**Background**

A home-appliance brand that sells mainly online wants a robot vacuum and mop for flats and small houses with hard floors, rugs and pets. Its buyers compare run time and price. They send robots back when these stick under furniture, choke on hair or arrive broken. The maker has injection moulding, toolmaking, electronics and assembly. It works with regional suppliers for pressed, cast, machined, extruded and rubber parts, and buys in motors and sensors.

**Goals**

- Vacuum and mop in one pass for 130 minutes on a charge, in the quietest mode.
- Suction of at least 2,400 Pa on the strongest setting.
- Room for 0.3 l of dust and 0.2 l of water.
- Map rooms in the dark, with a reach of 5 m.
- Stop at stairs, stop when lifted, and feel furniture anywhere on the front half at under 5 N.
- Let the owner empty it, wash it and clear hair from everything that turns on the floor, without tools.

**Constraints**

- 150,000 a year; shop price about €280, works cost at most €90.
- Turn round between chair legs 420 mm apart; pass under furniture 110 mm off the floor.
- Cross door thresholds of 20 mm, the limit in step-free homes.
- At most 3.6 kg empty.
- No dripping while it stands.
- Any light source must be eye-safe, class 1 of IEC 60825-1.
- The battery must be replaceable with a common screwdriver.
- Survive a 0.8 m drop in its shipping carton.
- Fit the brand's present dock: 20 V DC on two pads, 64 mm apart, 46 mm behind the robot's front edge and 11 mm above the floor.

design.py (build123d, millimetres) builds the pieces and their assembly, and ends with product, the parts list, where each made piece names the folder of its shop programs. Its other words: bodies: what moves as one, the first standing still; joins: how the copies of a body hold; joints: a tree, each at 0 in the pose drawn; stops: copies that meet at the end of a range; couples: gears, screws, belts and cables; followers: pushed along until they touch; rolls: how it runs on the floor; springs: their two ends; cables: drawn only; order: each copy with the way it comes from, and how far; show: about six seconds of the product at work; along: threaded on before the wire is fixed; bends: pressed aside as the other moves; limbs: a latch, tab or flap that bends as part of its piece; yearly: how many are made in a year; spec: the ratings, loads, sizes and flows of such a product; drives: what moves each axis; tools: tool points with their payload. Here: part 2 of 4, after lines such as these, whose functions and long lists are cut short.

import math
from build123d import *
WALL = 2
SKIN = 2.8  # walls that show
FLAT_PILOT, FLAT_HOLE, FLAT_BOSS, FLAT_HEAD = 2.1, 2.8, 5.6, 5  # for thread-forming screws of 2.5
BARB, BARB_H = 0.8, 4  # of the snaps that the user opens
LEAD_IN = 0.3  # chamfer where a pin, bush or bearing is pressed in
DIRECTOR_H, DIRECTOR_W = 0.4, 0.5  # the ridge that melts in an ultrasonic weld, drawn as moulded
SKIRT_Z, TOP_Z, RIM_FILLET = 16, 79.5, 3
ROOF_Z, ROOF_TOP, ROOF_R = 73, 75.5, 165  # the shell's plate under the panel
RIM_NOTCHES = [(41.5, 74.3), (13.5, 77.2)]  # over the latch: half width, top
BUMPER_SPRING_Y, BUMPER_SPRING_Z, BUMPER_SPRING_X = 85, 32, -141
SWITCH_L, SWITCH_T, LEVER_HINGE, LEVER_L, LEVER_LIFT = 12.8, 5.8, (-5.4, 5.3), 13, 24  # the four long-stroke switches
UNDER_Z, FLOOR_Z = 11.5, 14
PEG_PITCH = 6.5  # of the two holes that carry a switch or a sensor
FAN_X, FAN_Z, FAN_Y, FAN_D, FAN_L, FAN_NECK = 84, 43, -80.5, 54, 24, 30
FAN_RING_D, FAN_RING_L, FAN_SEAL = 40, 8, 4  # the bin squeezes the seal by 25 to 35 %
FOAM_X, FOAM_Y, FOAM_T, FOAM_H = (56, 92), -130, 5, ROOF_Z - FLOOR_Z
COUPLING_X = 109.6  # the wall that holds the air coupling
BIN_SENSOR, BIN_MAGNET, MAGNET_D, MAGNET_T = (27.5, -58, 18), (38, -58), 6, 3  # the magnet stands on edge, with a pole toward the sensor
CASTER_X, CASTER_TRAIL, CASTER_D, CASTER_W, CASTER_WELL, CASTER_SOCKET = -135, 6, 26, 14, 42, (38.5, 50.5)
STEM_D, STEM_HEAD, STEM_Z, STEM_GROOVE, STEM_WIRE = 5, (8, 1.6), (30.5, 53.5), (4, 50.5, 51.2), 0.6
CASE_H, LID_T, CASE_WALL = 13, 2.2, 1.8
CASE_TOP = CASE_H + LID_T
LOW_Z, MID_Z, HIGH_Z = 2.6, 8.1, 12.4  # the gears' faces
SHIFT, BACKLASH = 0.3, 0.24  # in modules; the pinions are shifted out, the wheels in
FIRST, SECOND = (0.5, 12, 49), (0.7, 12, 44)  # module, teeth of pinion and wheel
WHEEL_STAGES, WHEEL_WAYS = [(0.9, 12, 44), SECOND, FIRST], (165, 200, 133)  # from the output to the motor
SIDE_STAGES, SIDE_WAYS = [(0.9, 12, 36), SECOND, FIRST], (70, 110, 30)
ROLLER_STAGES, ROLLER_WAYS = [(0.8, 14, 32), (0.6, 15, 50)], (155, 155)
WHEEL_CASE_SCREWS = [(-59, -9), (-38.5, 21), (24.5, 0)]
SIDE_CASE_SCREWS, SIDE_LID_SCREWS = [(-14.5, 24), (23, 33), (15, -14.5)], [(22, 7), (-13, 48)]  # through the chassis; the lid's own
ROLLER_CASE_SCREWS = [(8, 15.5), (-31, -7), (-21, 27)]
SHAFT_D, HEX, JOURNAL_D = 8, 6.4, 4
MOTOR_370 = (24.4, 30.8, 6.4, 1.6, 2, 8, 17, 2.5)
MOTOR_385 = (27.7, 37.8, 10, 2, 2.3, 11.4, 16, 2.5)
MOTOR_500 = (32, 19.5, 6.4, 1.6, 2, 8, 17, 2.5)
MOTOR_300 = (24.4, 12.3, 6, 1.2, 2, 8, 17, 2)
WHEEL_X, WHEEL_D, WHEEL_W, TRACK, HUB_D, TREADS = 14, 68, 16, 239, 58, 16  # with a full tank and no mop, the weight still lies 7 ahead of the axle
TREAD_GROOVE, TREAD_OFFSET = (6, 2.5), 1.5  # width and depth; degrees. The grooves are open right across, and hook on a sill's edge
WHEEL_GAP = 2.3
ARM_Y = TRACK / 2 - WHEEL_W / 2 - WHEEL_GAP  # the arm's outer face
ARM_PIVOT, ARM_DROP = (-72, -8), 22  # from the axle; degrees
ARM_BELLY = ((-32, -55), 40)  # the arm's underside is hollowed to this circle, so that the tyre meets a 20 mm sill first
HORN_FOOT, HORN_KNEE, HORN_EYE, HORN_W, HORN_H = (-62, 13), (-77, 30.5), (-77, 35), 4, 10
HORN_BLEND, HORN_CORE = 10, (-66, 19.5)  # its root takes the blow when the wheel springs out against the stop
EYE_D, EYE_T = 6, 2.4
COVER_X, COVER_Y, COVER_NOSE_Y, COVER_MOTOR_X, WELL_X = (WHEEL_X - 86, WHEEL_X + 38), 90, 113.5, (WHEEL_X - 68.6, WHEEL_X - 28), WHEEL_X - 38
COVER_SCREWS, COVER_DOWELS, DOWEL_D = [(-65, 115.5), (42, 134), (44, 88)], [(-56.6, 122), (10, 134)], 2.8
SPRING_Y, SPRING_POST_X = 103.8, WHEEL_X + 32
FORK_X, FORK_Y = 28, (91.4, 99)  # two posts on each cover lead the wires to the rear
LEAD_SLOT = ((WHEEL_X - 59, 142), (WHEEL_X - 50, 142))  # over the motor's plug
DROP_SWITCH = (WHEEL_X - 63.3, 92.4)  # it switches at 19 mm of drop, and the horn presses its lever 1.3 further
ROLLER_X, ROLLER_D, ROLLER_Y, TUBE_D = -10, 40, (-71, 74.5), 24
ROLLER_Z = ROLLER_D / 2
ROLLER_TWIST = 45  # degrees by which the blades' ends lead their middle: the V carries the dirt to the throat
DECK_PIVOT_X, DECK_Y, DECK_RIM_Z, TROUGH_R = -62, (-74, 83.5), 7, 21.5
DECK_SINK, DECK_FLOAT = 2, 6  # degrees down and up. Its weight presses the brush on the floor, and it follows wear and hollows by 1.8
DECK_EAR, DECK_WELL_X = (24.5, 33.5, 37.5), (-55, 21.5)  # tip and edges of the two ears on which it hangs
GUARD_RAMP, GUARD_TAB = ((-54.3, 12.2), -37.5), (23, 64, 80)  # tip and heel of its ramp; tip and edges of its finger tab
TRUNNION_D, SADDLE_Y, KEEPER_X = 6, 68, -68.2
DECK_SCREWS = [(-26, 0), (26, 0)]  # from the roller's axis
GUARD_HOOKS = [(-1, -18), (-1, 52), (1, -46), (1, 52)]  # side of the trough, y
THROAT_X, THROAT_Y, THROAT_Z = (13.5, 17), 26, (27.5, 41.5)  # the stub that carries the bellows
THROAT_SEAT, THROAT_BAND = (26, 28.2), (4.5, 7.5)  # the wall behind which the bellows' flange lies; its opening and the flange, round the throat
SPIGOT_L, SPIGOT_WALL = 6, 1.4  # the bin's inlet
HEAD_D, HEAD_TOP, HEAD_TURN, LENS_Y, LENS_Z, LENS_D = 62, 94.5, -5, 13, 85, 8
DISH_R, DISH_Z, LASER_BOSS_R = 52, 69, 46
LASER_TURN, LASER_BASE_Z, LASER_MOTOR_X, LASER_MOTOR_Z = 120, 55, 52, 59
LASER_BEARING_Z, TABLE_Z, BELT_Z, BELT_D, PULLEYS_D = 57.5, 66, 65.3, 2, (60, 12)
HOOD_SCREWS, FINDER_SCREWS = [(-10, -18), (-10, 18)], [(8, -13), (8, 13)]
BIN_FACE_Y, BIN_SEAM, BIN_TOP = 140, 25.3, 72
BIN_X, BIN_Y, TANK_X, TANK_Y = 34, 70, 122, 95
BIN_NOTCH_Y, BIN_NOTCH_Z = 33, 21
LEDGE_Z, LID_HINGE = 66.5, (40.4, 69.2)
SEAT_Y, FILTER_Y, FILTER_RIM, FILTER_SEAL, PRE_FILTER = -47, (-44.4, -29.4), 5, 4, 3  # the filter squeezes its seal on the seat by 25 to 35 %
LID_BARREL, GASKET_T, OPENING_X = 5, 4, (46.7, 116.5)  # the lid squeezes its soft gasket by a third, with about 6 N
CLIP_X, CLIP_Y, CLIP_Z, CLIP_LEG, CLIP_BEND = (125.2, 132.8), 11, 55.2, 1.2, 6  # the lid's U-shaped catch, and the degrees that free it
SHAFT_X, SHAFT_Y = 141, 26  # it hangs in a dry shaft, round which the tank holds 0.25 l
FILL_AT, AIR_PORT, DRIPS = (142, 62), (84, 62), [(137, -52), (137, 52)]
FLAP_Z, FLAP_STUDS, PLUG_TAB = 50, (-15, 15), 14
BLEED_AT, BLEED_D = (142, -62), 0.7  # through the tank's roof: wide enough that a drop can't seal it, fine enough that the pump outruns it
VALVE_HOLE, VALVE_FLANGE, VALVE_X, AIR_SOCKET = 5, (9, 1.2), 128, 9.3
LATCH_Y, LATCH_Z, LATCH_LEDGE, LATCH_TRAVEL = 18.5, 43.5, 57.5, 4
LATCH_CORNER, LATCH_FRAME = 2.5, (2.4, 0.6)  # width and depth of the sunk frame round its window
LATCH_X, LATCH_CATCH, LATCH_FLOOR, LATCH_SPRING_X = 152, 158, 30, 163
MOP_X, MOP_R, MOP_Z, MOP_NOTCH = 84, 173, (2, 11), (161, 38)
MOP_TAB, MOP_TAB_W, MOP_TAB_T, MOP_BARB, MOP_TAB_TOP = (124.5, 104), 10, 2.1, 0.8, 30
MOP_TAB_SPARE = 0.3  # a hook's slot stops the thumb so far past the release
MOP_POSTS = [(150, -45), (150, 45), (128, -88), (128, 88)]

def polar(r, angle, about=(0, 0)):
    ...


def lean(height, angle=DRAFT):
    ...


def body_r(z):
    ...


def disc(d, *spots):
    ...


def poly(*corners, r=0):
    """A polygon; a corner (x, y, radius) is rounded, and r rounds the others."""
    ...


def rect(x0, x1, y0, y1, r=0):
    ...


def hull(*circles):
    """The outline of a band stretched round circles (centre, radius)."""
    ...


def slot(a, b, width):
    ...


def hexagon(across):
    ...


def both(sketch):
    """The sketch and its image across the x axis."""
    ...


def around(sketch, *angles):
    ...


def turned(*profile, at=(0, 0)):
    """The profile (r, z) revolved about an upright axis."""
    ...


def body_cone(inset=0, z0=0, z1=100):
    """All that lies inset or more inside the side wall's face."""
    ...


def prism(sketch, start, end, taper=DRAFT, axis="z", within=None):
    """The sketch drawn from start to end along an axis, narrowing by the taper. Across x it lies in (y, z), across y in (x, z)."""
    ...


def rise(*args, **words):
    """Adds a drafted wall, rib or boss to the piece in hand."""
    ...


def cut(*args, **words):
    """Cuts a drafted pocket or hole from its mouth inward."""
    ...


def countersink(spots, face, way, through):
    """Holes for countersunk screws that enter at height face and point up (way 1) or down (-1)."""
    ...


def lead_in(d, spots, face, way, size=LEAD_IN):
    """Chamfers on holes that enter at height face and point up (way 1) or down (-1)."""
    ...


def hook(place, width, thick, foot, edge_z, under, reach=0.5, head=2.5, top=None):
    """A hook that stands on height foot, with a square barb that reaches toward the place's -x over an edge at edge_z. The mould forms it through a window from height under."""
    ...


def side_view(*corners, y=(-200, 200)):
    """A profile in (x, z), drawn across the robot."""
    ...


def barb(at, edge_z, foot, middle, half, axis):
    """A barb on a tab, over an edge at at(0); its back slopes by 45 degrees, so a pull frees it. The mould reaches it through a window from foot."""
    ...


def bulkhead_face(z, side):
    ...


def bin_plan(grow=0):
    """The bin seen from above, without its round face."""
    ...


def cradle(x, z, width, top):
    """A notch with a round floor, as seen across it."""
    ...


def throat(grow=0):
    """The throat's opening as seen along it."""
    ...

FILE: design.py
def make_caster_wheel():
    r, half = CASTER_D / 2, CASTER_W / 2
    with BuildPart() as wheel:
        add(turned((0, -half), (r - 0.8, -half, 1.5), (r, 0, 20), (r - 0.8, half, 1.5), (0, half)))
        for side in (-1, 1):
            cut(disc(CASTER_D - 6) - disc(7), side * half, side * 1.2)
            cut(disc(3.3), side * half, 0)
    return wheel.part


def make_caster_stem():
    (head_d, head_h), (groove_d, g0, g1), r = STEM_HEAD, STEM_GROOVE, STEM_D / 2
    z0, z1 = STEM_Z
    with BuildPart() as stem:
        add(turned((0, z0 - head_h), (head_d / 2, z0 - head_h, 0.3), (head_d / 2, z0), (r, z0), (r, g0), (groove_d / 2, g0), (groove_d / 2, g1), (r, g1), (r, z1 - 0.4), (r - 0.4, z1), (0, z1)))
    return stem.part


def make_fan_ring():
    with BuildPart() as ring:
        add(turned((FAN_NECK / 2 - 0.4, 0), (FAN_RING_D / 2, 0, 1), (FAN_RING_D / 2, FAN_RING_L, 1), (FAN_NECK / 2 - 0.4, FAN_RING_L)))
    return ring.part


def make_fan_seal():
    with BuildPart() as seal:
        rise(disc(FAN_RING_D - 1.4) - disc(FAN_NECK - 3), 0, FAN_SEAL, 0)
    return seal.part


def make_exhaust_foam():
    with BuildPart() as foam:
        x0, x1, top = FOAM_X[0] - 0.8, FOAM_X[1] + 0.8, FLOOR_Z + FOAM_H
        rise(poly((x0, FLOOR_Z), (x1 - 8.5, FLOOR_Z), (x1, FLOOR_Z + 4.5), (x1, top), (x0, top), r=1), 0, FOAM_T, 0)
    return foam.part


COUPLING_AT = COUPLING_X + 2.3  # the face of its rear flange
COUPLING_BORE, COUPLING_NOSE = 3.7, VALVE_X - VALVE_FLANGE[1] - 0.3 - COUPLING_AT


def make_air_coupling():
    """A silicone socket for the 4 mm air tube, held by its neck in a wall. Its bead seals in the bore before the tank's air valve, wherever the latch leaves the bin."""
    nose, bore = COUPLING_NOSE, COUPLING_BORE / 2
    with BuildPart() as coupling:
        add(turned((bore, -11), (3, -11), (3.1, -5.2), (4.5, -5.2), (4.5, -3.4), (3, -3.4), (3, -1.2), (4.5, -1.2), (4.5, 0), (3.5, 0), (3.5, nose - 3), (AIR_SOCKET / 2 + 0.55, nose - 1.4, 0.5), (3.6, nose), (bore, nose)))
    return coupling.part


# ---------------------------------------------------------------- gearboxes

def shafts(stages, ways):
    """Where the shafts stand, from the output to the motor."""
    spots = [(0, 0)]
    for (module, pinion, wheel), way in zip(stages, ways):
        spots.append(polar(module * (pinion + wheel) / 2, way, spots[-1]))
    return spots


def gear_places(stages, ways, hand=1):
    """The place of each gear, turned so that its teeth mesh with those of the one before."""
    ways, turns = [hand * w for w in ways], [0]
    for (_, pinion, wheel), way in zip(stages, ways):
        turns.append(way + 180 + 180 / pinion - (turns[-1] - way) * wheel / pinion)
    return [Location((*spot, 0), turn) for spot, turn in zip(shafts(stages, ways), turns)]


def ratio(stages):
    return math.prod(wheel / pinion for _, pinion, wheel in stages)


def teeth(module, count, shift):
    """An involute gear of 20 degrees with a tooth on +x."""
    pressure, pitch = math.radians(20), module * count / 2
    base, tip, root = pitch * math.cos(pressure), pitch + module * (1 + shift), pitch - module * (1.25 - shift)
    involute = lambda a: math.tan(a) - a
    half = lambda r: math.degrees((math.pi / 2 + 2 * shift * math.tan(pressure) - BACKLASH / 2) / count + involute(pressure) - involute(math.acos(min(base / r, 1))))
    start = max(base, root)
    with BuildLine() as tooth:
        for side in (-1, 1):
            ThreePointArc(*[polar(r, side * half(r)) for r in (start, (start + tip) / 2, tip)])
            if root < base:
                Line(polar(root, side * half(base)), polar(base, side * half(base)))
        Line(polar(tip, -half(tip)), polar(tip, half(tip)))
        Line(polar(root, half(start)), polar(root, 360 / count - half(start)))
    with BuildSketch() as gear:
        make_face([edge.moved(Rot(0, 0, 360 * k / count)) for k in range(count) for edge in tooth.edges()])
    return gear.sketch


def pinion(stage, z0, z1):
    rise(teeth(stage[0], stage[1], SHIFT), z0, z1, 0)


def gear_wheel(stage, z0, z1, hub):
    """A toothed rim on a web, cored from above."""
    module, _, count = stage
    rise(teeth(module, count, -SHIFT), z0, z1, 0)
    cut(disc(module * (count - 3.1) - 3.6) - disc(hub), z1, z0 + 1.8, 1)


def motor_pinion(stage, motor, z0):
    """It is pressed on until the shaft meets the floor of its bore."""
    pinion(stage, z0, motor[5] + 1)
    cut(disc(motor[4] - 0.05), z0, motor[5], 0)
    lead_in(motor[4] - 0.05, [(0, 0)], z0, 1)


def make_motor_pinion():
    with BuildPart() as gear:
        motor_pinion(FIRST, MOTOR_370, LOW_Z - 0.3)
    return gear.part


def make_roller_pinion():
    with BuildPart() as gear:
        motor_pinion(ROLLER_STAGES[1], MOTOR_385, MID_Z - 1.6)
    return gear.part


def pin_bore(waist):
    """The bore of a gear that turns on a 2 mm pin, cored from both faces."""
    for face in (LOW_Z, HIGH_Z):
        cut(disc(2.1 + 2 * lean(abs(face - waist))), face, waist)


def make_first_gear():
    with BuildPart() as gear:
        gear_wheel(FIRST, LOW_Z, LOW_Z + 3.4, 10.6)
        pinion(SECOND, LOW_Z + 3.4, HIGH_Z)
        pin_bore(7.5)
    return gear.part


def step_gear(wheel_stage, pinion_stage):
    gear_wheel(wheel_stage, MID_Z, HIGH_Z, 6)
    pinion(pinion_stage, LOW_Z, MID_Z)
    pin_bore(7.5)


def make_second_gear():
    with BuildPart() as gear:
        step_gear(SECOND, WHEEL_STAGES[0])
    return gear.part


def make_roller_step_gear():
    with BuildPart() as gear:
        step_gear(ROLLER_STAGES[1], ROLLER_STAGES[0])
    return gear.part


BEARING_688, BEARING_6804, BUSH = (8, 16, 5), (20, 32, 7), (4, 8, 4)  # bore, outside, width
GRIP = 0.08  # interference of a moulded bearing seat; if it is lost, shoulders, lids and the turret's cap keep the rings in
BEARING_Z = WALL - BEARING_688[2]  # of a gearbox's output bearing
BOSS_Z = BEARING_Z - 1.5


def output_gear(stage, shoulder, shoulder_z, hex_end):
    """A gear with its shaft: a seat for a 688 bearing and a hexagon below, a journal above."""
    gear_wheel(stage, LOW_Z, MID_Z - 0.5, 7)
    rise(disc(10), LOW_Z, WALL)
    rise(disc(SHAFT_D + GRIP), WALL, BEARING_Z, 0)
    rise(disc(SHAFT_D + GRIP), BEARING_Z, BEARING_Z - 0.8, 15)
    rise(disc(SHAFT_D - 0.2), BEARING_Z, BOSS_Z - 0.5)
    rise(hexagon(HEX), BOSS_Z - 0.5, hex_end)
    rise(disc(shoulder), MID_Z - 0.5, shoulder_z)
    rise(disc(JOURNAL_D - 0.08), shoulder_z, CASE_TOP - 0.2 - LEAD_IN, 0)
    rise(disc(JOURNAL_D - 0.08), CASE_TOP - 0.2 - LEAD_IN, CASE_TOP - 0.2, 45)
    cut(disc(FLAT_PILOT), hex_end, MID_Z)


HUB_SEAT = -WHEEL_GAP - WHEEL_W + 4.5  # where the hub's floor meets the shaft's end


def make_wheel_gear():
    with BuildPart() as gear:
        output_gear(WHEEL_STAGES[0], 6, CASE_TOP - BUSH[2] - 0.2, HUB_SEAT)
    return gear.part


def make_roller_gear():
    with BuildPart() as gear:
        output_gear(ROLLER_STAGES[0], 4.8, CASE_H - 0.2, BOSS_Z - 5)
    return gear.part


SIDE_SHAFT_END = FLOOR_Z + CASE_TOP - 7


def make_side_brush_gear():
    with BuildPart() as gear:
        gear_wheel(SIDE_STAGES[0], LOW_Z, MID_Z - 0.5, 9.4)
        rise(disc(7), LOW_Z, WALL + 0.2)
        rise(disc(JOURNAL_D - 0.08), WALL + 0.2, 0.2, 0)
        rise(disc(9.4), MID_Z - 0.5, CASE_H - 0.2)
        rise(disc(SHAFT_D), CASE_H - 0.2, CASE_TOP + 3)
        rise(hexagon(HEX), CASE_TOP + 3, SIDE_SHAFT_END)
        cut(disc(FLAT_PILOT), SIDE_SHAFT_END, LOW_Z + 1)
    return gear.part


def case_circles(stages, ways, motor):
    """The room that each gear and the motor's screws take."""
    radii = [module * (wheel / 2 + 1 - SHIFT) + 1 for module, _, wheel in stages] + [motor[6] / 2 + 3.3]
    return list(zip(shafts(stages, ways), radii))


def case_outline(circles, belly=None, wall=CASE_WALL):
    outline = hull(*[(spot, r + wall) for spot, r in circles])
    return outline - disc(2 * (belly[1] + CASE_WALL - wall), belly[0]) if belly else outline


def motor_screws(stages, ways, motor):
    return [polar(side * motor[6] / 2, ways[-1] + 90, shafts(stages, ways)[-1]) for side in (-1, 1)]


def gear_case(circles, stages, ways, motor, screws, posts=None, capped=0, belly=None):
    """A tray with seats for the motor and the gear pins, and bosses for its lid. So many pins' seats are capped; the others' pins are pressed down to the anvil, and a neighbour closes them."""
    *gears, motor_at = shafts(stages, ways)
    middle = (sum(x for x, _ in gears) / len(gears), sum(y for _, y in gears) / len(gears))
    room = case_outline(circles, belly, 0) - [slot(spot, polar(9, math.degrees(math.atan2(spot[1] - middle[1], spot[0] - middle[0])), spot), FLAT_BOSS) for spot in screws]
    rise(case_outline(circles, belly), CASE_H, 0)
    cut(room - posts if posts else room, CASE_H, WALL)
    cut(disc(FLAT_PILOT, *screws), CASE_H, WALL)
    rise(disc(4.5, *gears[1:]), WALL, LOW_Z - 0.2)
    cut(disc(1.98, *gears[1:]), LOW_Z - 0.2, 0, 0)
    lead_in(1.98, gears[1:], LOW_Z - 0.2, -1)
    if capped:
        rise(disc(4.2, *gears[1:1 + capped]), 0, -0.85, 0)
    cut(disc(motor[2] + 0.1, motor_at) + disc(motor[7] + 0.3, *motor_screws(stages, ways, motor)), WALL, 0, 0)


def bearing_boss():
    """The seat of a 688 bearing, with a shoulder for its outer ring."""
    rise(disc(BEARING_688[1] + 3.6), 0, BOSS_Z)
    cut(disc(BEARING_688[1] + 0.6), WALL, WALL - 0.32, 45)
    cut(disc(BEARING_688[1] - GRIP), WALL, BEARING_Z, 0)
    cut(disc(13.6), BEARING_Z, BOSS_Z, 0)


def gear_lid(circles, stages, ways, belly=None):
    pins = shafts(stages, ways)[1:-1]
    rise(case_outline(circles, belly), CASE_H, CASE_TOP, 0)
    rise(disc(4.5, *pins), CASE_H, HIGH_Z + 0.2)
    cut(disc(2.1, *pins), HIGH_Z + 0.2, 14.2, 0)
    lead_in(2.1, pins, HIGH_Z + 0.2, 1)


BOSS_ROOM = FLAT_BOSS / 2 + 0.3 - CASE_WALL
ARM_CIRCLES = case_circles(WHEEL_STAGES, WHEEL_WAYS, MOTOR_370) + [(ARM_PIVOT, 2.9)] + [(s, BOSS_ROOM) for s in WHEEL_CASE_SCREWS]
SIDE_CIRCLES = case_circles(SIDE_STAGES, SIDE_WAYS, MOTOR_500) + [(s, BOSS_ROOM) for s in SIDE_CASE_SCREWS + SIDE_LID_SCREWS]
DECK_PIVOT = (DECK_PIVOT_X - ROLLER_X, 0)
ROLLER_CIRCLES = case_circles(ROLLER_STAGES, ROLLER_WAYS, MOTOR_385) + [(DECK_PIVOT, 2.7), (DECK_SCREWS[1], 3.2)] + [(s, BOSS_ROOM) for s in ROLLER_CASE_SCREWS]


def make_side_brush_case():
    with BuildPart() as case:
        gear_case(SIDE_CIRCLES, SIDE_STAGES, SIDE_WAYS, MOTOR_500, SIDE_CASE_SCREWS + SIDE_LID_SCREWS, capped=1)
        cut(disc(JOURNAL_D + 0.1), WALL, 0, 0)
    return case.part


def make_side_brush_lid():
    with BuildPart() as lid:
        gear_lid(SIDE_CIRCLES, SIDE_STAGES, SIDE_WAYS)
        rise(disc(12.6), CASE_TOP, CASE_TOP + 2.5)  # pilot in the floor
        cut(disc(SHAFT_D + 0.25), CASE_H, CASE_TOP + 2.5)
        cut(disc(FLAT_HOLE, *SIDE_CASE_SCREWS), CASE_TOP, CASE_H, 0)
        countersink(SIDE_LID_SCREWS, CASE_TOP, -1, LID_T)
    return lid.part


def make_roller_case():
    with BuildPart() as case:
        gear_case(ROLLER_CIRCLES, ROLLER_STAGES, ROLLER_WAYS, MOTOR_385, ROLLER_CASE_SCREWS, disc(7.4, DECK_PIVOT))
        bearing_boss()
        countersink(DECK_SCREWS, WALL, -1, WALL)
        rise(disc(8, DECK_PIVOT), 0, DECK_Y[0] + SADDLE_Y + 3.4)  # the deck's left trunnion
        rise(disc(TRUNNION_D, DECK_PIVOT), DECK_Y[0] + SADDLE_Y + 3.4, DECK_Y[0] + SADDLE_Y - 3.5)
        cut(disc(2.9, DECK_PIVOT), CASE_H, DECK_Y[0] + SADDLE_Y - 2)
    return case.part


def make_roller_lid():
    with BuildPart() as lid:
        gear_lid(ROLLER_CIRCLES, ROLLER_STAGES, ROLLER_WAYS)
        cut(disc(JOURNAL_D + 0.1), CASE_H, CASE_TOP, 0)
        countersink(ROLLER_CASE_SCREWS, CASE_TOP, -1, LID_T)
    return lid.part


# ---------------------------------------------------------------- wheel modules

def horn_root():
    """The horn up to its knee, blended on both sides into the case's outline."""
    with BuildSketch() as sketch:
        add(case_outline(ARM_CIRCLES, ARM_BELLY) + slot(HORN_FOOT, HORN_KNEE, HORN_W))
        fillet(sketch.vertices().sort_by_distance((*HORN_FOOT, 0))[:2], HORN_BLEND)
    return sketch.sketch


def make_right_arm():
    with BuildPart() as arm:
        rise(horn_root() + slot(HORN_KNEE, HORN_EYE, HORN_W) + disc(EYE_D, HORN_EYE), CASE_H, 0)
        cut(rect(-90, -55, 0, 40), CASE_H, HORN_H)
        cut(disc(2.8, HORN_CORE), HORN_H, WALL)
        for face, way in ((HORN_H, 1), (0, -1)):  # the eye is thinned to take the spring's hook; under it, the horn's side works the drop switch
            cut(rect(HORN_EYE[0] - 4, HORN_EYE[0] + 4, HORN_EYE[1] - 1.8, HORN_EYE[1] + 4), face, ARM_Y - SPRING_Y + way * EYE_T / 2)
        cut(disc(2.4, HORN_EYE), HORN_H, 0, 0)
        gear_case(ARM_CIRCLES, WHEEL_STAGES, WHEEL_WAYS, MOTOR_370, WHEEL_CASE_SCREWS, disc(8.4, ARM_PIVOT), capped=2, belly=ARM_BELLY)
        bearing_boss()
        rise(disc(8, ARM_PIVOT), 0, -1.8)
        cut(disc(4.45, ARM_PIVOT), CASE_H, -1.8)
        cut(disc(2.8, polar(7, -17, ARM_PIVOT)), CASE_H, WALL)  # cores out the web between pivot and screw
    return arm.part


def make_right_arm_lid():
    with BuildPart() as lid:
        gear_lid(ARM_CIRCLES, WHEEL_STAGES, WHEEL_WAYS, ARM_BELLY)
        rise(disc(BUSH[1] + 4), CASE_H, CASE_TOP - BUSH[2])
        rise(disc(BUSH[1] + 3) - disc(BUSH[0] + 1), CASE_TOP, CASE_TOP + 1)  # a shoulder backs the bush against the wheel's thrust
        cut(disc(BUSH[1] - 0.05), CASE_TOP - BUSH[2], CASE_TOP, 0)
        lead_in(BUSH[1] - 0.05, [(0, 0)], CASE_TOP - BUSH[2], 1)
        rise(disc(8, ARM_PIVOT), CASE_TOP, CASE_TOP + 1.6)
        cut(disc(4.2, ARM_PIVOT), CASE_H, CASE_TOP + 1.6)
        countersink(WHEEL_CASE_SCREWS, CASE_TOP, -1, LID_T)
    return lid.part


AXLE_Z = WHEEL_D / 2
PIVOT_X, PIVOT_Z = WHEEL_X + ARM_PIVOT[0], AXLE_Z + ARM_PIVOT[1]
COVER_ROOF = AXLE_Z + max(y + r for (_, y), r in ARM_CIRCLES) + CASE_WALL  # the arm bears on it
SPRING_Z = AXLE_Z + HORN_EYE[1]


def dropped(spot):
    """Where a point of the arm lies when the wheel hangs."""
    x, z = spot[0] - ARM_PIVOT[0], spot[1] - ARM_PIVOT[1]
    return polar(math.hypot(x, z), math.degrees(math.atan2(z, x)) - ARM_DROP, (PIVOT_X, PIVOT_Z))

def make_right_wheel_cover():
    (x0, x1), (m0, m1), top = COVER_X, COVER_MOTOR_X, WHEEL_D + 3.5
    (fx, fz), (ex, ez) = dropped(HORN_FOOT), dropped(HORN_KNEE)
    stop_x = fx + (ex - fx) * (COVER_ROOF - fz) / (ez - fz) + HORN_W / 2 * math.hypot(ex - fx, ez - fz) / (ez - fz)
    low = lambda w: poly((x0 + w, COVER_Y + w, 3 - w), (x1 - w, COVER_Y + w, 3 - w), (x1 - w, 120), (m1 - w, 120), (m1 - w, 149.5 - w, 6 - w), (m0 + w, 149.5 - w, 6 - w), (m0 + w, COVER_NOSE_Y - w), (x0 + w, COVER_NOSE_Y - w, 3 - w))
    hump = lambda w: rect(WELL_X - WALL + w, x1 - w, 107.2 + w, 132 - w, 3 - w)
    crown = lambda w: prism(poly((WELL_X - 10, 0), (x1 + 14, 0), (x1 + 14, 52 - w), (x1, COVER_ROOF + WALL - 1.3 * w), (WHEEL_X + 18, top - w), (WHEEL_X - 18, top - w), (WELL_X, COVER_ROOF + WALL - 1.3 * w), (WELL_X - 10, 55 - w)), 100, 140, 0, "y")
    with BuildPart() as cover:
        rise(low(0), FLOOR_Z, COVER_ROOF + WALL)
        rise(hump(0), FLOOR_Z, top, within=crown(0))
        rise(disc(FLAT_BOSS + 0.4, *COVER_SCREWS), FLOOR_Z, FLOOR_Z + 10)
        rise(disc(FLAT_BOSS + 0.4, *COVER_DOWELS), FLOOR_Z, FLOOR_Z + 5.5)
        rise(rect(SPRING_POST_X, SPRING_POST_X + 3, SPRING_Y - 3.3, 109), COVER_ROOF + 1, SPRING_Z + 3)
        cut(rect(SPRING_POST_X - 1, SPRING_POST_X + 4, SPRING_Y - 0.6, SPRING_Y + 0.6), SPRING_Z + 3, SPRING_Z - 0.4)  # the spring's hook lies in here
        rise(Sketch() + [rect(FORK_X - 3, FORK_X + 3, y - 0.8, y + 0.8, 0.7) for y in FORK_Y], COVER_ROOF + WALL, ROOF_Z - 0.6)
        cut(low(WALL), FLOOR_Z, COVER_ROOF)
        cut(hump(WALL), FLOOR_Z, top, within=crown(WALL))
        cut(disc(FLAT_PILOT, *COVER_SCREWS), FLOOR_Z, FLOOR_Z + 8.4)
        cut(disc(DOWEL_D + 0.4, *COVER_DOWELS), FLOOR_Z, FLOOR_Z + 3.8)
        cut(rect(x0 + 4, stop_x, ARM_Y - HORN_H - 0.6, ARM_Y + 0.6) + slot(*LEAD_SLOT, 7), COVER_ROOF, COVER_ROOF + WALL, 0)  # the horn's slot ends the drop; way for the lead
        for side in (-1, 1):  # the drop switch lies on two pegs, under two hooks
            rise(disc(1.9, (DROP_SWITCH[0] + side * PEG_PITCH / 2, DROP_SWITCH[1])), COVER_ROOF + WALL, COVER_ROOF + WALL + 3, 0)
            hook(Location((DROP_SWITCH[0] + side * (SWITCH_L / 2 + 0.05), DROP_SWITCH[1] + 2.4, 0), 90 - 90 * side), 4.2, 1.4, COVER_ROOF + WALL, COVER_ROOF + WALL + SWITCH_T + 0.05, COVER_ROOF, 0.45)
        cut(disc(3.94, (PIVOT_X, PIVOT_Z)), COVER_Y - 0.5, COVER_Y + WALL + 0.5, 0, "y")
        cut(disc(3.94, (PIVOT_X, PIVOT_Z)), COVER_NOSE_Y + 0.5, COVER_NOSE_Y - WALL - 0.5, 0, "y")
    return cover.part


def make_left_arm():
    with BuildPart() as arm:
        add(make_right_arm())
        mirror(about=Plane.XZ, mode=Mode.REPLACE)
    return arm.part


def make_left_arm_lid():
    with BuildPart() as lid:
        add(make_right_arm_lid())
        mirror(about=Plane.XZ, mode=Mode.REPLACE)
    return lid.part


def make_left_wheel_cover():
    with BuildPart() as cover:
        add(make_right_wheel_cover())
        mirror(about=Plane.XZ, mode=Mode.REPLACE)
    return cover.part


WHEEL_Z = -WHEEL_GAP - WHEEL_W / 2  # the wheel's middle plane in the arm's frame


def make_wheel_hub():
    half, seat = WHEEL_W / 2, HUB_SEAT - WHEEL_Z
    spokes = around(rect(5, HUB_D / 2, -0.8, 0.8), *range(0, 360, 45))
    with BuildPart() as hub:
        for side in (-1, 1):
            rise(disc(HUB_D), 0, side * half, 2)
        cut(disc(HUB_D - 5), half, BOSS_Z - 1 - WHEEL_Z, 1.5)
        cut(disc(HUB_D - 5.4) - disc(12) - spokes, BOSS_Z - 1 - WHEEL_Z, seat, 1)
        cut(disc(HUB_D - 5), -half, seat - 2.5, 1.5)
        cut(hexagon(HEX + 0.12), BOSS_Z - 1 - WHEEL_Z, seat)
        countersink([(0, 0)], seat - 2.5, 1, 2.5)  # the hexagon takes the torque; the screw locks in the thread that it forms
    return hub.part


def make_tyre():
    half, r, (wide, deep) = WHEEL_W / 2, WHEEL_D / 2, TREAD_GROOVE
    with BuildPart() as tyre:
        add(turned((HUB_D / 2, 0), (HUB_D / 2 - lean(half, 2), -half), (r - 0.3, -half, 1), (r, 0), (r - 0.3, half, 1), (HUB_D / 2 - lean(half, 2), half)))
        for side in (-1, 1):  # two rows of tread blocks, set off a little
            cut(around(rect(r - deep, r + 1, -wide / 2, wide / 2), *[(k + 0.5) * 360 / TREADS + side * TREAD_OFFSET for k in range(TREADS)]), side * half, 0, 1)
    return tyre.part


def coil(outer, wire, length):
    add(turned((outer / 2 - wire, 0), (outer / 2, 0), (outer / 2, length), (outer / 2 - wire, length)))


# outside diameter, wire, fitted length
WHEEL_SPRING = (6.5, 0.8, SPRING_POST_X - WHEEL_X - HORN_EYE[0] - EYE_D / 2)
BUMPER_SPRING = (6.6, 0.4, round(bulkhead_face(BUMPER_SPRING_Z - 3.5, -1) - BUMPER_SPRING_X, 1))
LATCH_SPRING = (6, 0.5, LATCH_Z - LATCH_FLOOR)


def make_wheel_spring():
    with BuildPart() as spring:
        coil(*WHEEL_SPRING)
    return spring.part


def make_bumper_spring():
    with BuildPart() as spring:
        coil(*BUMPER_SPRING)
    return spring.part


def make_latch_spring():
    with BuildPart() as spring:
        coil(*LATCH_SPRING)
    return spring.part


# ---------------------------------------------------------------- brush deck, roller, side brush

def trough(r, flare):
    """The roller's trough as seen along it; flare widens it toward the rim."""
    return (disc(2 * r, (ROLLER_X, ROLLER_Z)) & rect(-50, 50, ROLLER_Z, 50)) + poly((ROLLER_X - r, ROLLER_Z), (ROLLER_X + r, ROLLER_Z), (ROLLER_X + r + flare, DECK_RIM_Z), (ROLLER_X - r - flare, DECK_RIM_Z))


CAP_W, LEDGE = 12, 1.4  # width of the roller's end cap; how far the guard's ledges stand out
OUTER_R = TROUGH_R + 2.3
MOUTH, LIP_L = 17, 148  # half the width of the guard's mouth; length of the scraper behind it


def make_brush_deck():
    (y0, y1), z = DECK_Y, ROLLER_Z
    tail_x = DECK_PIVOT_X - 10
    with BuildPart() as deck:
        for end in (50, DECK_RIM_Z):
            rise(rect(-50, 50, y0 + 0.3, y1), z, end, within=prism(trough(OUTER_R, -0.2), y0 - 1, y1 + 1, 0, "y"))
        rise(throat(WALL + 0.25), ROLLER_X + 2, THROAT_X[1], axis="x")
        rise(both(rect(ROLLER_X + TROUGH_R + 1, DECK_EAR[0], *DECK_EAR[1:])), z, z + 3)
        # the right arm with its trunnion; its tail meets the floor when the deck has floated up
        for end in (z + 6, FLOOR_Z + lean(10, DECK_FLOAT) + 0.03):
            rise(rect(tail_x, ROLLER_X - TROUGH_R - 1, SADDLE_Y + 5.5, SADDLE_Y + 8.7), z, end)
        add(prism(disc(8, (DECK_PIVOT_X, z)), SADDLE_Y + 6, SADDLE_Y + 3.4, 0, "y"))
        add(prism(disc(TRUNNION_D, (DECK_PIVOT_X, z)), SADDLE_Y + 3.4, SADDLE_Y - 3.5, 0, "y"))
        add(prism(disc(FLAT_BOSS + 0.4, *[(ROLLER_X + x, z) for x, _ in DECK_SCREWS]), y0, y0 + 10, 0, "y"))
        for side, y in GUARD_HOOKS:
            rise(rect(ROLLER_X + side * TROUGH_R, ROLLER_X + side * (OUTER_R + LEDGE), y - 7, y + 7), z, z + WALL)
        cut(rect(-50, 50, y0 + WALL + 0.2, y1 - WALL - 0.2), DECK_RIM_Z, 50, within=prism(trough(TROUGH_R, 0.2), y0, y1, 0, "y"))
        cut(rect(ROLLER_X - CAP_W / 2 - 0.3, ROLLER_X + CAP_W / 2 + 0.3, y1 - 3, y1 + 1), DECK_RIM_Z, z + CAP_W / 2)
        cut(throat(), THROAT_X[1], ROLLER_X + 3.5, axis="x")
        cut(disc(BEARING_688[1] + 3.8, (ROLLER_X, z)), y0 - 0.2, y0 + 3, 0, "y")
        cut(disc(FLAT_PILOT, *[(ROLLER_X + x, z) for x, _ in DECK_SCREWS]), y0, y0 + 8.4, axis="y")
        cut(disc(2.4, (DECK_PIVOT_X, z)), SADDLE_Y + 9, SADDLE_Y - 2, axis="y")
    return deck.part


def under_guard_ramp():
    (tip, heel), (y0, y1) = GUARD_RAMP, DECK_Y
    return side_view(tip, (heel, DECK_RIM_Z - WALL), (tip[0], DECK_RIM_Z - WALL), y=(y0 + 1.8, y1 + 4))


def make_roller_guard():
    (y0, y1), under, reach = DECK_Y, DECK_RIM_Z - WALL, OUTER_R + LEDGE
    (tip, heel), rear = GUARD_RAMP, ROLLER_X + reach + 3.5
    with BuildPart() as guard:
        rise(poly((heel, y0 + 0.5), (rear, y0 + 0.5, 3), (rear, y1 + 4, 3), (heel, y1 + 4)) + rect(rear - 3, GUARD_TAB[0], *GUARD_TAB[1:], 2), under, DECK_RIM_Z, 0)
        cut(rect(ROLLER_X - MOUTH, ROLLER_X + MOUTH, y0 + 2.5, ROLLER_Y[1] + 1.5, 1), under, DECK_RIM_Z, 0)
        # the ramp begins inside the chassis's floor; the tab at the cap's end has a ridge for the finger
        add(side_view(tip, (heel, under), (heel + 1, under), (heel + 1, DECK_RIM_Z), (heel, DECK_RIM_Z), (tip[0], tip[1] + WALL + 0.2), y=(y0 + 1.8, y1 + 4)))
        rise(rect(GUARD_TAB[0] - 1.8, GUARD_TAB[0] - 0.2, GUARD_TAB[1] + 2, GUARD_TAB[2] - 2), DECK_RIM_Z, DECK_RIM_Z + 1.2)
        # tapered lugs inside both ends of the deck, a saddle under the roller's cap, and a wall behind it that leans away at its top
        rise(Sketch() + [rect(ROLLER_X + side * 18, ROLLER_X + side * 21, *span) for side in (-1, 1) for span in ((y0 + 2.5, y0 + 7), (y1 - 7, y1 - 2.5))], DECK_RIM_Z, DECK_RIM_Z + 2.5, 20)
        rise(rect(ROLLER_X - 5, ROLLER_X + 5, y1 - 3, y1 - 1), DECK_RIM_Z, ROLLER_Z - CAP_W / 2)
        rise(rect(ROLLER_X - 7, ROLLER_X + 7, y1 + 0.6, y1 + 3.4), DECK_RIM_Z, ROLLER_Z - 1,
             within=prism(poly((y1, 0), (y1, ROLLER_Z - 5), (y1 + 1.8, ROLLER_Z - 1), (y1 + 5, ROLLER_Z - 1), (y1 + 5, 0)), -50, 50, 0, "x"))
        for side, y in GUARD_HOOKS:
            x, catch = lambda r: ROLLER_X + side * r, ROLLER_Z + WALL
            rise(rect(x(reach), x(reach + 1.9), y - 5, y + 5), DECK_RIM_Z, catch + BARB_H)
            barb(lambda over: x(reach - over), catch, under, y, 4, "y")
    return guard.part


def lip_corners():
    """The scraper's section: a foot under the guard's rear bar, and a blade that trails on the floor and turns the grit up into the brush."""
    x, z = ROLLER_X + MOUTH, DECK_RIM_Z - WALL
    return [(x, z), (x, z - 1), (x + 1.4, 0), (x + 2.2, 0), (x + 1.2, z - 1), (x + 6, z - 1), (x + 6, z)]


def make_scraper_lip():
    with BuildPart() as lip:
        rise(poly(*lip_corners()), 0, LIP_L, 0)
    return lip.part


def throat_loft(steps):
    """A solid along z through the throat's outline, grown by so much at each (grow, z)."""
    return Solid.make_loft([throat(grow).wire().moved(Pos(0, 0, z)) for grow, z in steps], ruled=True)


BELLOWS_COLLAR = WALL - 0.45  # tight on the stub's wall
BELLOWS_FOLDS = [(BELLOWS_COLLAR, THROAT_X[1] + 0.3), (5, 19.5), (0.8, 22), (4.2, 24.5), (1.7, THROAT_SEAT[1] - 1.4)]  # inside: how far from the throat, and x
BELLOWS_MOUTH = [(1.7, BIN_X - 4.2), (SPIGOT_WALL - 0.7, BIN_X - 3), (2.6, BIN_X - 0.6)]
BELLOWS_BORE = [(BELLOWS_COLLAR, THROAT_X[0]), *BELLOWS_FOLDS, *BELLOWS_MOUTH]


def make_throat_seal():
    """A thin bellows. Its collar is stretched over the deck's stub and its flange lies in the chassis, so the deck floats with nothing rubbing; the bin's spigot plugs into its mouth."""
    with BuildPart() as seal:
        add(throat_loft([(3.2, THROAT_X[0]), (3.2, THROAT_X[1]), *((grow + 1, z) for grow, z in BELLOWS_FOLDS[1:]), (2.7, BELLOWS_MOUTH[1][1]), (3.4, BELLOWS_MOUTH[2][1])]))
        rise(throat(THROAT_BAND[1]), THROAT_SEAT[1] - 0.1, THROAT_SEAT[1] + 2.1, 0)
        add(throat_loft(BELLOWS_BORE), mode=Mode.SUBTRACT)
    return seal.part


# The roller's pieces lie in the frame of its gearbox, and reach along -z.
BLADES_Z = (DECK_Y[0] - ROLLER_Y[0], DECK_Y[0] - ROLLER_Y[1])
TUBE_Z, TUBE_WALL, SLEEVE_BORE, BLADES = (BOSS_Z - 2, BLADES_Z[1]), 2, TUBE_D - 0.6, 3


def make_roller_tube():
    with BuildPart() as tube:
        rise(disc(TUBE_D) - disc(TUBE_D - 2 * TUBE_WALL), *TUBE_Z, 0)
    return tube.part


def blade_corners():
    """The outline of the roller's sleeve: blades swept backward, with a channel for bristles between each two."""
    r, tip, corners = TUBE_D / 2 + 1.5, ROLLER_D / 2, []
    for k in range(BLADES):
        channel = [(r, 46), (r + 2.2, 48), (r + 2.2, 55), (r - 0.3, 54), (r - 0.3, 66), (r + 2.2, 65), (r + 2.2, 72), (r, 74)]
        corners += [polar(radius, -360 * k / BLADES - a) for radius, a in [(r, -5), (tip, 8), (tip, 11.5), (r, 7), (r, 20), (r, 33), *channel, (r, 88), (r, 102)]]
    return corners[::-1]


def twisted(sketch):
    """The sketch drawn from the throat's middle to both ends of the roller, in a V."""
    middle = DECK_Y[0]
    for end in BLADES_Z:
        add(Solid.extrude_linear_with_rotation(sketch.face().moved(Pos(0, 0, middle)), (0, 0, middle), (0, 0, end - middle), math.copysign(ROLLER_TWIST, end - middle)))


def make_roller_blades():
    with BuildPart() as blades:
        twisted(poly(*blade_corners()))
        cut(disc(SLEEVE_BORE), *BLADES_Z, 0)
        lead_in(SLEEVE_BORE, [(0, 0)], BLADES_Z[0], -1, 0.7)
    return blades.part


def roller_plug(face, way):
    """A cup that is glued into the tube's end, with a flange on it."""
    bore = TUBE_D - 2 * TUBE_WALL
    rise(disc(TUBE_D - 1.5), face, face - way * 1.5, 0)
    rise(disc(bore - 0.06), face, face + way * 3, 0)
    rise(disc(bore - 0.1), face + way * 3, face + way * 8, 2)
    cut(disc(bore - 4) - disc(10.4), face + way * 8, face + way * 0.5)


def make_roller_drive_end():
    with BuildPart() as plug:
        roller_plug(TUBE_Z[0], -1)
        cut(hexagon(HEX + 0.3), TUBE_Z[0] + 1.5, TUBE_Z[0] - 6)
    return plug.part


ROLLER_PIN_D, ROLLER_PIN_Z = BUSH[0] - 0.06, TUBE_Z[1] - 5.7  # the idle pin, 4 c9, and its outer end


def make_roller_idle_end():
    with BuildPart() as plug:
        roller_plug(TUBE_Z[1], 1)
        cut(disc(ROLLER_PIN_D - 0.04), TUBE_Z[1] - 1.5, ROLLER_PIN_Z + 12, 0)
        lead_in(ROLLER_PIN_D - 0.04, [(0, 0)], TUBE_Z[1] - 1.5, 1)
    return plug.part


def make_roller_cap():
    face = DECK_Y[0] - DECK_Y[1] - 0.3
    with BuildPart() as cap:
        rise(rect(-CAP_W / 2, CAP_W / 2, -CAP_W / 2, CAP_W / 2, 2), face, TUBE_Z[1] - 2)
        cut(disc(BUSH[1] - 0.05), TUBE_Z[1] - 2, TUBE_Z[1] - 2 - BUSH[2], 0)
        lead_in(BUSH[1] - 0.05, [(0, 0)], TUBE_Z[1] - 2, -1)
    return cap.part


TUFTS, TUFT_Z, TUFT_W = (30, 150, 270), 7.6, 3
HUB_R = (6.5, 21)  # the hub is a shallow cone, which rides over a sill


def make_side_brush_hub():
    top, seat, (nose, rim) = UNDER_Z - 0.8, FLOOR_Z + CASE_TOP - SIDE_SHAFT_END, HUB_R
    cone = lambda w: turned((0, seat - 2.2 + w), (nose, seat - 2.2 + w), (rim, top - 1.2 + w), (rim, top + w), (0, top + w))
    slots = lambda start: around(rect(start, rim + 2, -TUFT_W / 2 - 0.03, TUFT_W / 2 + 0.03), *TUFTS)
    with BuildPart() as hub:
        add(cone(0))
        cut(disc(30) - disc(11.4) - around(rect(0, rim, -3.2, 3.2), *TUFTS), top, seat - 1, within=cone(2.2))
        cut(slots(nose - 0.2), top, TUFT_Z)
        cut(slots(nose + 6), TUFT_Z, seat - 2.2)
        cut(hexagon(HEX + 0.12), top, seat)
        countersink([(0, 0)], seat - 2.2, 1, 2.2)
    return hub.part


# ---------------------------------------------------------------- laser

def make_laser_base():
    z, motor = LASER_BASE_Z, (LASER_MOTOR_X, 0)
    ears = [polar(LASER_BOSS_R, a) for a in (60, 180, 300)]
    can, _, boss, _, _, _, apart, thread = MOTOR_300
    with BuildPart() as base:
        rise(disc(HEAD_D + 4) + [slot((0, 0), ear, 9) for ear in ears] + slot((0, 0), motor, can + 6), z, z + WALL, 0)
        rise(disc(can + 4.6, motor), z + WALL, LASER_MOTOR_Z + WALL, 1)
        cut(disc(can + 0.7, motor), z, LASER_MOTOR_Z, 1)
        cut(disc(boss + 0.1, motor) + disc(thread + 0.3, (LASER_MOTOR_X, -apart / 2), (LASER_MOTOR_X, apart / 2)), LASER_MOTOR_Z, LASER_MOTOR_Z + WALL, 0)
        rise(disc(BEARING_6804[1] + 4), z + WALL, LASER_BEARING_Z + 6.5)
        cut(disc(BEARING_6804[1] - GRIP), LASER_BEARING_Z + 6.5, LASER_BEARING_Z, 0)
        lead_in(BEARING_6804[1] - GRIP, [(0, 0)], LASER_BEARING_Z + 6.5, -1, 0.5)
        cut(disc(BEARING_6804[1] - 3), LASER_BEARING_Z, z + WALL)
        cut(disc(5) + disc(3.5, (-24, 7)), z, z + WALL, 0)  # ways for the coil's and the light gate's leads
        countersink(ears, z, 1, WALL)  # the front ear lies close over the battery's bay
    return base.part


def make_laser_turntable():
    drum, bore = PULLEYS_D[0] - BELT_D, BEARING_6804[0]
    flange_z = BELT_Z - BELT_D / 2 - 0.1
    with BuildPart() as table:
        rise(disc(drum + 0.02), flange_z, TABLE_Z + WALL)
        rise(disc(drum + 4), flange_z, flange_z - 1.2, 0)
        cut(disc(drum - 4), flange_z - 1.2, TABLE_Z)
        rise(disc(bore + 3), TABLE_Z, LASER_BEARING_Z + BEARING_6804[2])
        rise(disc(bore + GRIP), LASER_BEARING_Z + BEARING_6804[2], LASER_BEARING_Z + 1.3, 0)
        rise(disc(bore + GRIP), LASER_BEARING_Z + 1.3, LASER_BEARING_Z + 0.5, 30)
        cut(disc(bore - 4), LASER_BEARING_Z + 0.5, TABLE_Z)
        rise(around(rect(23.3, 24.7, -2.4, 2.4), *range(48, 360, 24), 24) + rect(23.3, 24.7, -1, 1), TABLE_Z, 60)  # fifteen teeth for the light gate; the narrow one marks zero
        cut(disc(5), TABLE_Z, TABLE_Z + WALL, 0)
        countersink(HOOD_SCREWS + FINDER_SCREWS, TABLE_Z, 1, WALL)
    return table.part


def make_laser_hood():
    foot, r = BELT_Z + BELT_D / 2 + 0.1, HEAD_D / 2
    with BuildPart() as hood:
        add(turned((0, foot), (r + 0.2, foot), (r - 0.2, HEAD_TOP, 1.5), (0, HEAD_TOP)))
        cut(disc(PULLEYS_D[0] - BELT_D + 0.3), foot, HEAD_TOP - 1.8, 0.8)
        rise(disc(FLAT_BOSS + 0.4, *HOOD_SCREWS), HEAD_TOP - 1.8, TABLE_Z + WALL)
        cut(disc(FLAT_PILOT + 0.1, *HOOD_SCREWS), TABLE_Z + WALL, HEAD_TOP - 3)
        cut(disc(LENS_D, (-LENS_Y, LENS_Z), (LENS_Y, LENS_Z)), r, 22, axis="x")
    return hood.part


def make_laser_pulley():
    r, half, shaft_end = PULLEYS_D[1] / 2, 2.2, LASER_MOTOR_Z + MOTOR_300[5] - BELT_Z
    with BuildPart() as pulley:
        add(turned((0, -half), (r + 1, -half), (r + 1, -1.5), (r - 1, -0.45), (r - 1, 0.45), (r + 1, 1.5), (r + 1, shaft_end + 1), (0, shaft_end + 1)))
        cut(disc(MOTOR_300[4] - 0.05), -half, shaft_end, 0)
        lead_in(MOTOR_300[4] - 0.05, [(0, 0)], -half, 1)
    return pulley.part


# ---------------------------------------------------------------- bin, tank and mop

def dust_room(w=0):
    return rect(BIN_X + WALL + w, TANK_X - 0.5 - w, -BIN_Y + WALL + w, BIN_Y - WALL - w, 1.5)


def tank_room(w=0):
    return rect(TANK_X + WALL + w, 190, -TANK_Y + w, TANK_Y - w) - rect(TANK_X, SHAFT_X + WALL + w, -SHAFT_Y - WALL - w, SHAFT_Y + WALL + w)


def bin_rooms(w=0, tip=132):
    """Dust room, tank, the dry shaft and the two dry tips, w inside their walls."""
    shaft = rect(TANK_X + WALL + w, SHAFT_X - w, -SHAFT_Y + w, SHAFT_Y - w)
    tips = both(poly((TANK_X + 1.2 + w, TANK_Y + 2.4 + w), (190, TANK_Y + 2.4 + w), (190, tip), (TANK_X + 2.4 + w - (tip - TANK_Y) * 22 / 45, tip)))
    return dust_room(w) + tank_room(w) + shaft + tips


def bin_welds(w):
    """The two closed welds, round the dust room and round the tank, w inside the middle of their walls."""
    x0, x1, y, corner = BIN_X + WALL / 2 + w, TANK_X + WALL / 2 - w, BIN_Y - WALL / 2 - w, 2 - w
    return poly((x0, -y, corner), (x1, -y), (x1, y), (x0, y, corner)), tank_room(w - WALL / 2) & disc(2 * (body_r(BIN_SEAM) - SKIN / 2 - w))


def filter_seat(w=0):
    return rect(BIN_X + 1, TANK_X + 1, SEAT_Y - 2.4 + w, SEAT_Y - w)


def filter_ribs(w=0):
    """The two sides of the filter's seat, and the two guides that hold the filter against it."""
    (x0, x1), guides = OPENING_X, rect(BIN_X + 1, TANK_X + 1, FILTER_Y[1] + 0.05, FILTER_Y[1] + 2.45)
    return (filter_seat(w) - rect(x0 + FILTER_RIM, x1 - FILTER_RIM, -BIN_Y, 0)) + (guides - rect(x0 + 3, x1 - 3, -BIN_Y, 0))


def thumb_ways():
    """With the bin drawn out, a thumb reaches each of the mop's hooks through the wall of its tip."""
    return both(rect(108, MOP_TAB[0], TANK_Y + 2.9, MOP_TAB[1] + 9))


def make_bin_base():
    floor = SKIRT_Z + WALL
    with BuildPart() as base:
        rise(bin_plan(), SKIRT_Z, BIN_SEAM, within=body_cone())
        cut((bin_rooms(0.1, 134) + thumb_ways() - filter_ribs(0.3)) & disc(2 * (body_r(BIN_SEAM) - SKIN)), BIN_SEAM, floor)
        rise(filter_seat(0.4), floor, floor + FILTER_RIM)
        rise(dust_room(-0.5) - dust_room(1.8), floor, BIN_SEAM)  # a tongue sets the body on it for welding
        rise(dust_room(0.2) - dust_room(1.6) - [rect(0, 130, y - 0.1, y + 2.5) for y in (SEAT_Y - 2.4, FILTER_Y[1])] - rect(0, 60, -THROAT_Y - 2, THROAT_Y + 2), BIN_SEAM, BIN_SEAM + 2, 0)
        rise(rect(MOP_NOTCH[0] - WALL, 180, -BIN_NOTCH_Y - WALL, BIN_NOTCH_Y + WALL), floor, BIN_NOTCH_Z + WALL, within=body_cone(1))
        cut(rect(MOP_NOTCH[0], 180, -BIN_NOTCH_Y, BIN_NOTCH_Y), SKIRT_Z, BIN_NOTCH_Z, 3)
        (x, y), half = MOP_TAB, MOP_TAB_W / 2 + 0.4
        cut(disc(VALVE_HOLE, *DRIPS) + both(rect(x, x + MOP_TAB_T + MOP_BARB + MOP_TAB_SPARE, y - half, y + half)), floor, SKIRT_Z, 0)
        rise(disc(9.6, *MOP_POSTS[:2]), SKIRT_Z, SKIRT_Z - 3)  # two sockets take the mop's drag
        cut(disc(6.6, *MOP_POSTS[:2]), SKIRT_Z - 3, SKIRT_Z, 6)
        pocket = lambda w: Pos(*BIN_MAGNET) * rect(-w, MAGNET_T + w, -MAGNET_D / 2 - w, MAGNET_D / 2 + w)
        rise(pocket(1.5) - pocket(0.05), floor, floor + MAGNET_D / 2, 0)  # the magnet's
        for outer, inner in zip(bin_welds(-DIRECTOR_W / 2), bin_welds(DIRECTOR_W / 2)):
            rise(outer - inner, BIN_SEAM, BIN_SEAM + DIRECTOR_H, 30)
    return base.part


def latch_well(w=0):
    return rect(LATCH_X - 0.7 - w, 180, -LATCH_Y - 0.7 - w, LATCH_Y + 0.7 + w) + rect(LATCH_CATCH - 3.7 - w, LATCH_CATCH + 0.7 + w, -LATCH_Y - 3.7 - w, LATCH_Y + 3.7 + w)


def latch_cover_plan(w=0):
    return rect(LATCH_X - 4 - w, 180, -LATCH_Y - 6 - w, LATCH_Y + 6 + w, 2)


def lid_opening():
    return rect(*OPENING_X, SEAT_Y, BIN_Y - 7, 1)


def make_bin_body():
    roof, inside, (low_y, low_z) = BIN_TOP - WALL, body_cone(SKIN), RIM_NOTCHES[0]
    with BuildPart() as body:
        rise(bin_plan(-lean(BIN_SEAM - SKIRT_Z)), BIN_SEAM, BIN_TOP, within=body_cone())
        rise(both(rect(150, 180, LATCH_Y + 6.3, low_y - 0.4)), BIN_TOP, low_z - 0.3, 0, within=body_cone() - body_cone(3))
        # the rooms, and the latch's well, which hangs in the tank
        cut(bin_rooms(0.1) - dust_room(-0.1), BIN_SEAM, roof, within=inside)
        cut(dust_room(0.1), BIN_SEAM, LEDGE_Z - WALL)
        cut(thumb_ways(), BIN_SEAM, MOP_TAB_TOP + 6)
        rise(filter_ribs(), LEDGE_Z - WALL, BIN_SEAM)
        rise(filter_seat(), LEDGE_Z - WALL, LEDGE_Z - FILTER_RIM)
        rise(latch_well(WALL), roof, LATCH_FLOOR - WALL, within=body_cone(1))
        rise(latch_cover_plan(WALL), roof, roof - WALL, within=body_cone(1))
        cut(latch_cover_plan(0.2), BIN_TOP, roof, 0)
        sill, (frame, sunk) = LATCH_Z - LATCH_TRAVEL, LATCH_FRAME
        window = lambda w: rect(-LATCH_Y - 0.7 - w, LATCH_Y + 0.7 + w, sill - w, 90, LATCH_CORNER + w)
        cut(latch_well(), roof, sill, within=prism(rect(100, 169, -40, 40), 0, 100, 0).fuse(prism(window(0), 169, 190, 0, "x")))
        cut(window(frame), 180, 165, 0, "x", within=body_cone(-1, z1=roof) - body_cone(sunk))
        cut(rect(LATCH_X, 169, -LATCH_Y, LATCH_Y), LATCH_Z - LATCH_TRAVEL, LATCH_FLOOR)
        rise(disc(4.4, (LATCH_SPRING_X, 0)), LATCH_FLOOR, LATCH_FLOOR + 5)
        # seat of the dust lid, filler, and the ways for air
        cut(dust_room(0.6), BIN_TOP, LEDGE_Z)
        cut(lid_opening(), LEDGE_Z, LEDGE_Z - WALL, 0)
        cut(rect(TANK_X - 3, CLIP_X[1] + 0.3, -CLIP_Y - 0.6, CLIP_Y + 0.6) + rect(CLIP_X[1], SHAFT_X - 1, -7, 7), BIN_TOP, LID_HINGE[1] - 0.4)  # the lid's catch hooks under the roof, and a finger reaches it
        nail = polar(PLUG_TAB + 6, -90, FILL_AT)  # room to get under the plug's tab
        rise(disc(24, FILL_AT) + slot(FILL_AT, nail, 14), roof, roof - WALL)
        cut(disc(20, FILL_AT) + slot(FILL_AT, nail, 10), BIN_TOP, roof)
        cut(disc(14, FILL_AT), roof, roof - WALL, 0)
        cut(disc(BLEED_D, BLEED_AT), BIN_TOP, roof, 0)
        rise(throat(SPIGOT_WALL), BIN_X + 1, BIN_X - SPIGOT_L + 1.2, axis="x")
        rise(throat(SPIGOT_WALL - 0.1), BIN_X - SPIGOT_L + 1.2, BIN_X - SPIGOT_L, 25, "x")
        cut(throat(0.1), BIN_X - SPIGOT_L, BIN_X + 3, axis="x")
        for d, depth in ((4.6, 1.15), (3, 3)):  # for the flap's studs
            cut(disc(d, *[(y, FLAP_Z) for y in FLAP_STUDS]), BIN_X, BIN_X + depth, 0, "x")
        rise(rect(TANK_X + 1, VALVE_X + WALL + 0.1, AIR_PORT[0] - 9, AIR_PORT[0] + 9), roof, AIR_PORT[1] - 9, within=prism(cradle(*AIR_PORT, AIR_SOCKET + 2 * WALL, BIN_TOP), TANK_X, 140, 0, "x"))  # socket for the air coupling, with the valve in its floor
        cut(rect(TANK_X + 2.5, VALVE_X, AIR_PORT[0] - 4.6, AIR_PORT[0] + 4.6), BIN_TOP, AIR_PORT[1] + AIR_SOCKET / 2 + WALL)
        cut(disc(AIR_SOCKET + 2.6, AIR_PORT), TANK_X, TANK_X + 1.4, 45, "x")
        cut(disc(AIR_SOCKET, AIR_PORT), TANK_X, VALVE_X, 0, "x")
        cut(disc(VALVE_HOLE, AIR_PORT), VALVE_X, VALVE_X + 3, 0, "x")
        cut(disc(FAN_NECK - 2, (FAN_X, FAN_Z)), -BIN_Y, -BIN_Y + 3, 0, "y")
        for side in (-1, 1):
            cut(disc(2.2, LID_HINGE), side * BIN_Y, side * (BIN_Y - 3), 0, "y")
    return body.part


def make_dust_lid():
    (x, z), half, (x0, x1), roof = LID_HINGE, BIN_Y - WALL - 1, CLIP_X, BIN_TOP - WALL
    with BuildPart() as lid:
        rise(rect(x, TANK_X - 1.6, -half, half, 1.5) + rect(TANK_X - 3, x1, -CLIP_Y, CLIP_Y), z, BIN_TOP, 0)
        cut(slot((TANK_X - 13, -12), (TANK_X - 13, 12), 8), BIN_TOP, BIN_TOP - 1.2, 30)  # for a fingernail
        # the catch: a finger presses the U's rear leg forward, and the gasket lifts the lid
        rise(rect(x0, x1, -CLIP_Y, CLIP_Y), z, CLIP_Z, 4)
        cut(rect(x0 + CLIP_LEG, x1 - CLIP_LEG, -CLIP_Y - 1.5, CLIP_Y + 1.5), BIN_TOP, CLIP_Z + CLIP_LEG + 0.2, 4)
        for side in (-1, 1):
            add(side_view((x1 - 0.5, roof - 0.05), (x1 + 0.3 + BARB, roof - 0.05), (x1 + 0.3 + BARB, z), (x1 - 0.5, z - 3.5), y=(side * 7.4, side * (CLIP_Y - 0.5))))
            add(prism(disc(LID_BARREL, LID_HINGE), side * half, side * (half - 24), 0, "y"))
            cut(disc(1.99, LID_HINGE), side * half, side * (half - 5.6), 0, "y")
    return lid.part


def filter_face(w=0):
    """The filter as seen along the air, w inside its edge."""
    return rect(OPENING_X[0] + 0.2 + w, OPENING_X[1] - 0.2 - w, SKIRT_Z + WALL + w, LEDGE_Z - w, 1)


def make_filter_seal():
    with BuildPart() as seal:
        rise(filter_face() - filter_face(FILTER_RIM), 0, FILTER_SEAL, 0)
    return seal.part


def make_pre_filter():
    """Open-cell foam in the filter's frame, which keeps hair and grit out of the pleats."""
    with BuildPart() as foam:
        rise(filter_face(FILTER_RIM - 0.4), 0, PRE_FILTER, 0)
    return foam.part


def make_lid_gasket():
    with BuildPart() as gasket:
        rise(rect(LID_HINGE[0] + LID_BARREL / 2 + 0.2, TANK_X - 1.7, SEAT_Y - 3.8, BIN_Y - 3.2, 2) - lid_opening(), 0, GASKET_T, 0)
    return gasket.part


def make_inlet_flap():
    """A silicone flap behind the inlet, which the air lifts; two barbed studs hold it in the wall."""
    with BuildPart() as flap:
        rise(rect(-THROAT_Y - 1, THROAT_Y + 1, THROAT_Z[0] - 1.5 - FLAP_Z, 4, 2), 0, 1, 0)
        for y in FLAP_STUDS:
            add(turned((0, 0), (1.65, 0), (1.65, -1.2), (2.1, -1.2), (1.4, -2), (0, -2), at=(y, 0)))
    return flap.part


def make_fill_plug():
    with BuildPart() as plug:
        add(turned((0, -5), (6.4, -5), (7.7, -2.7), (7.25, -WALL), (7.25, 0), (9.5, 0), (9.5, 1.9), (0, 1.9)))  # its bead lies under the tank's roof
        rise(slot((0, 0), (0, -PLUG_TAB), 7), 0.9, 1.9, 0)
        cut(disc(10.6), -5, 0)
    return plug.part
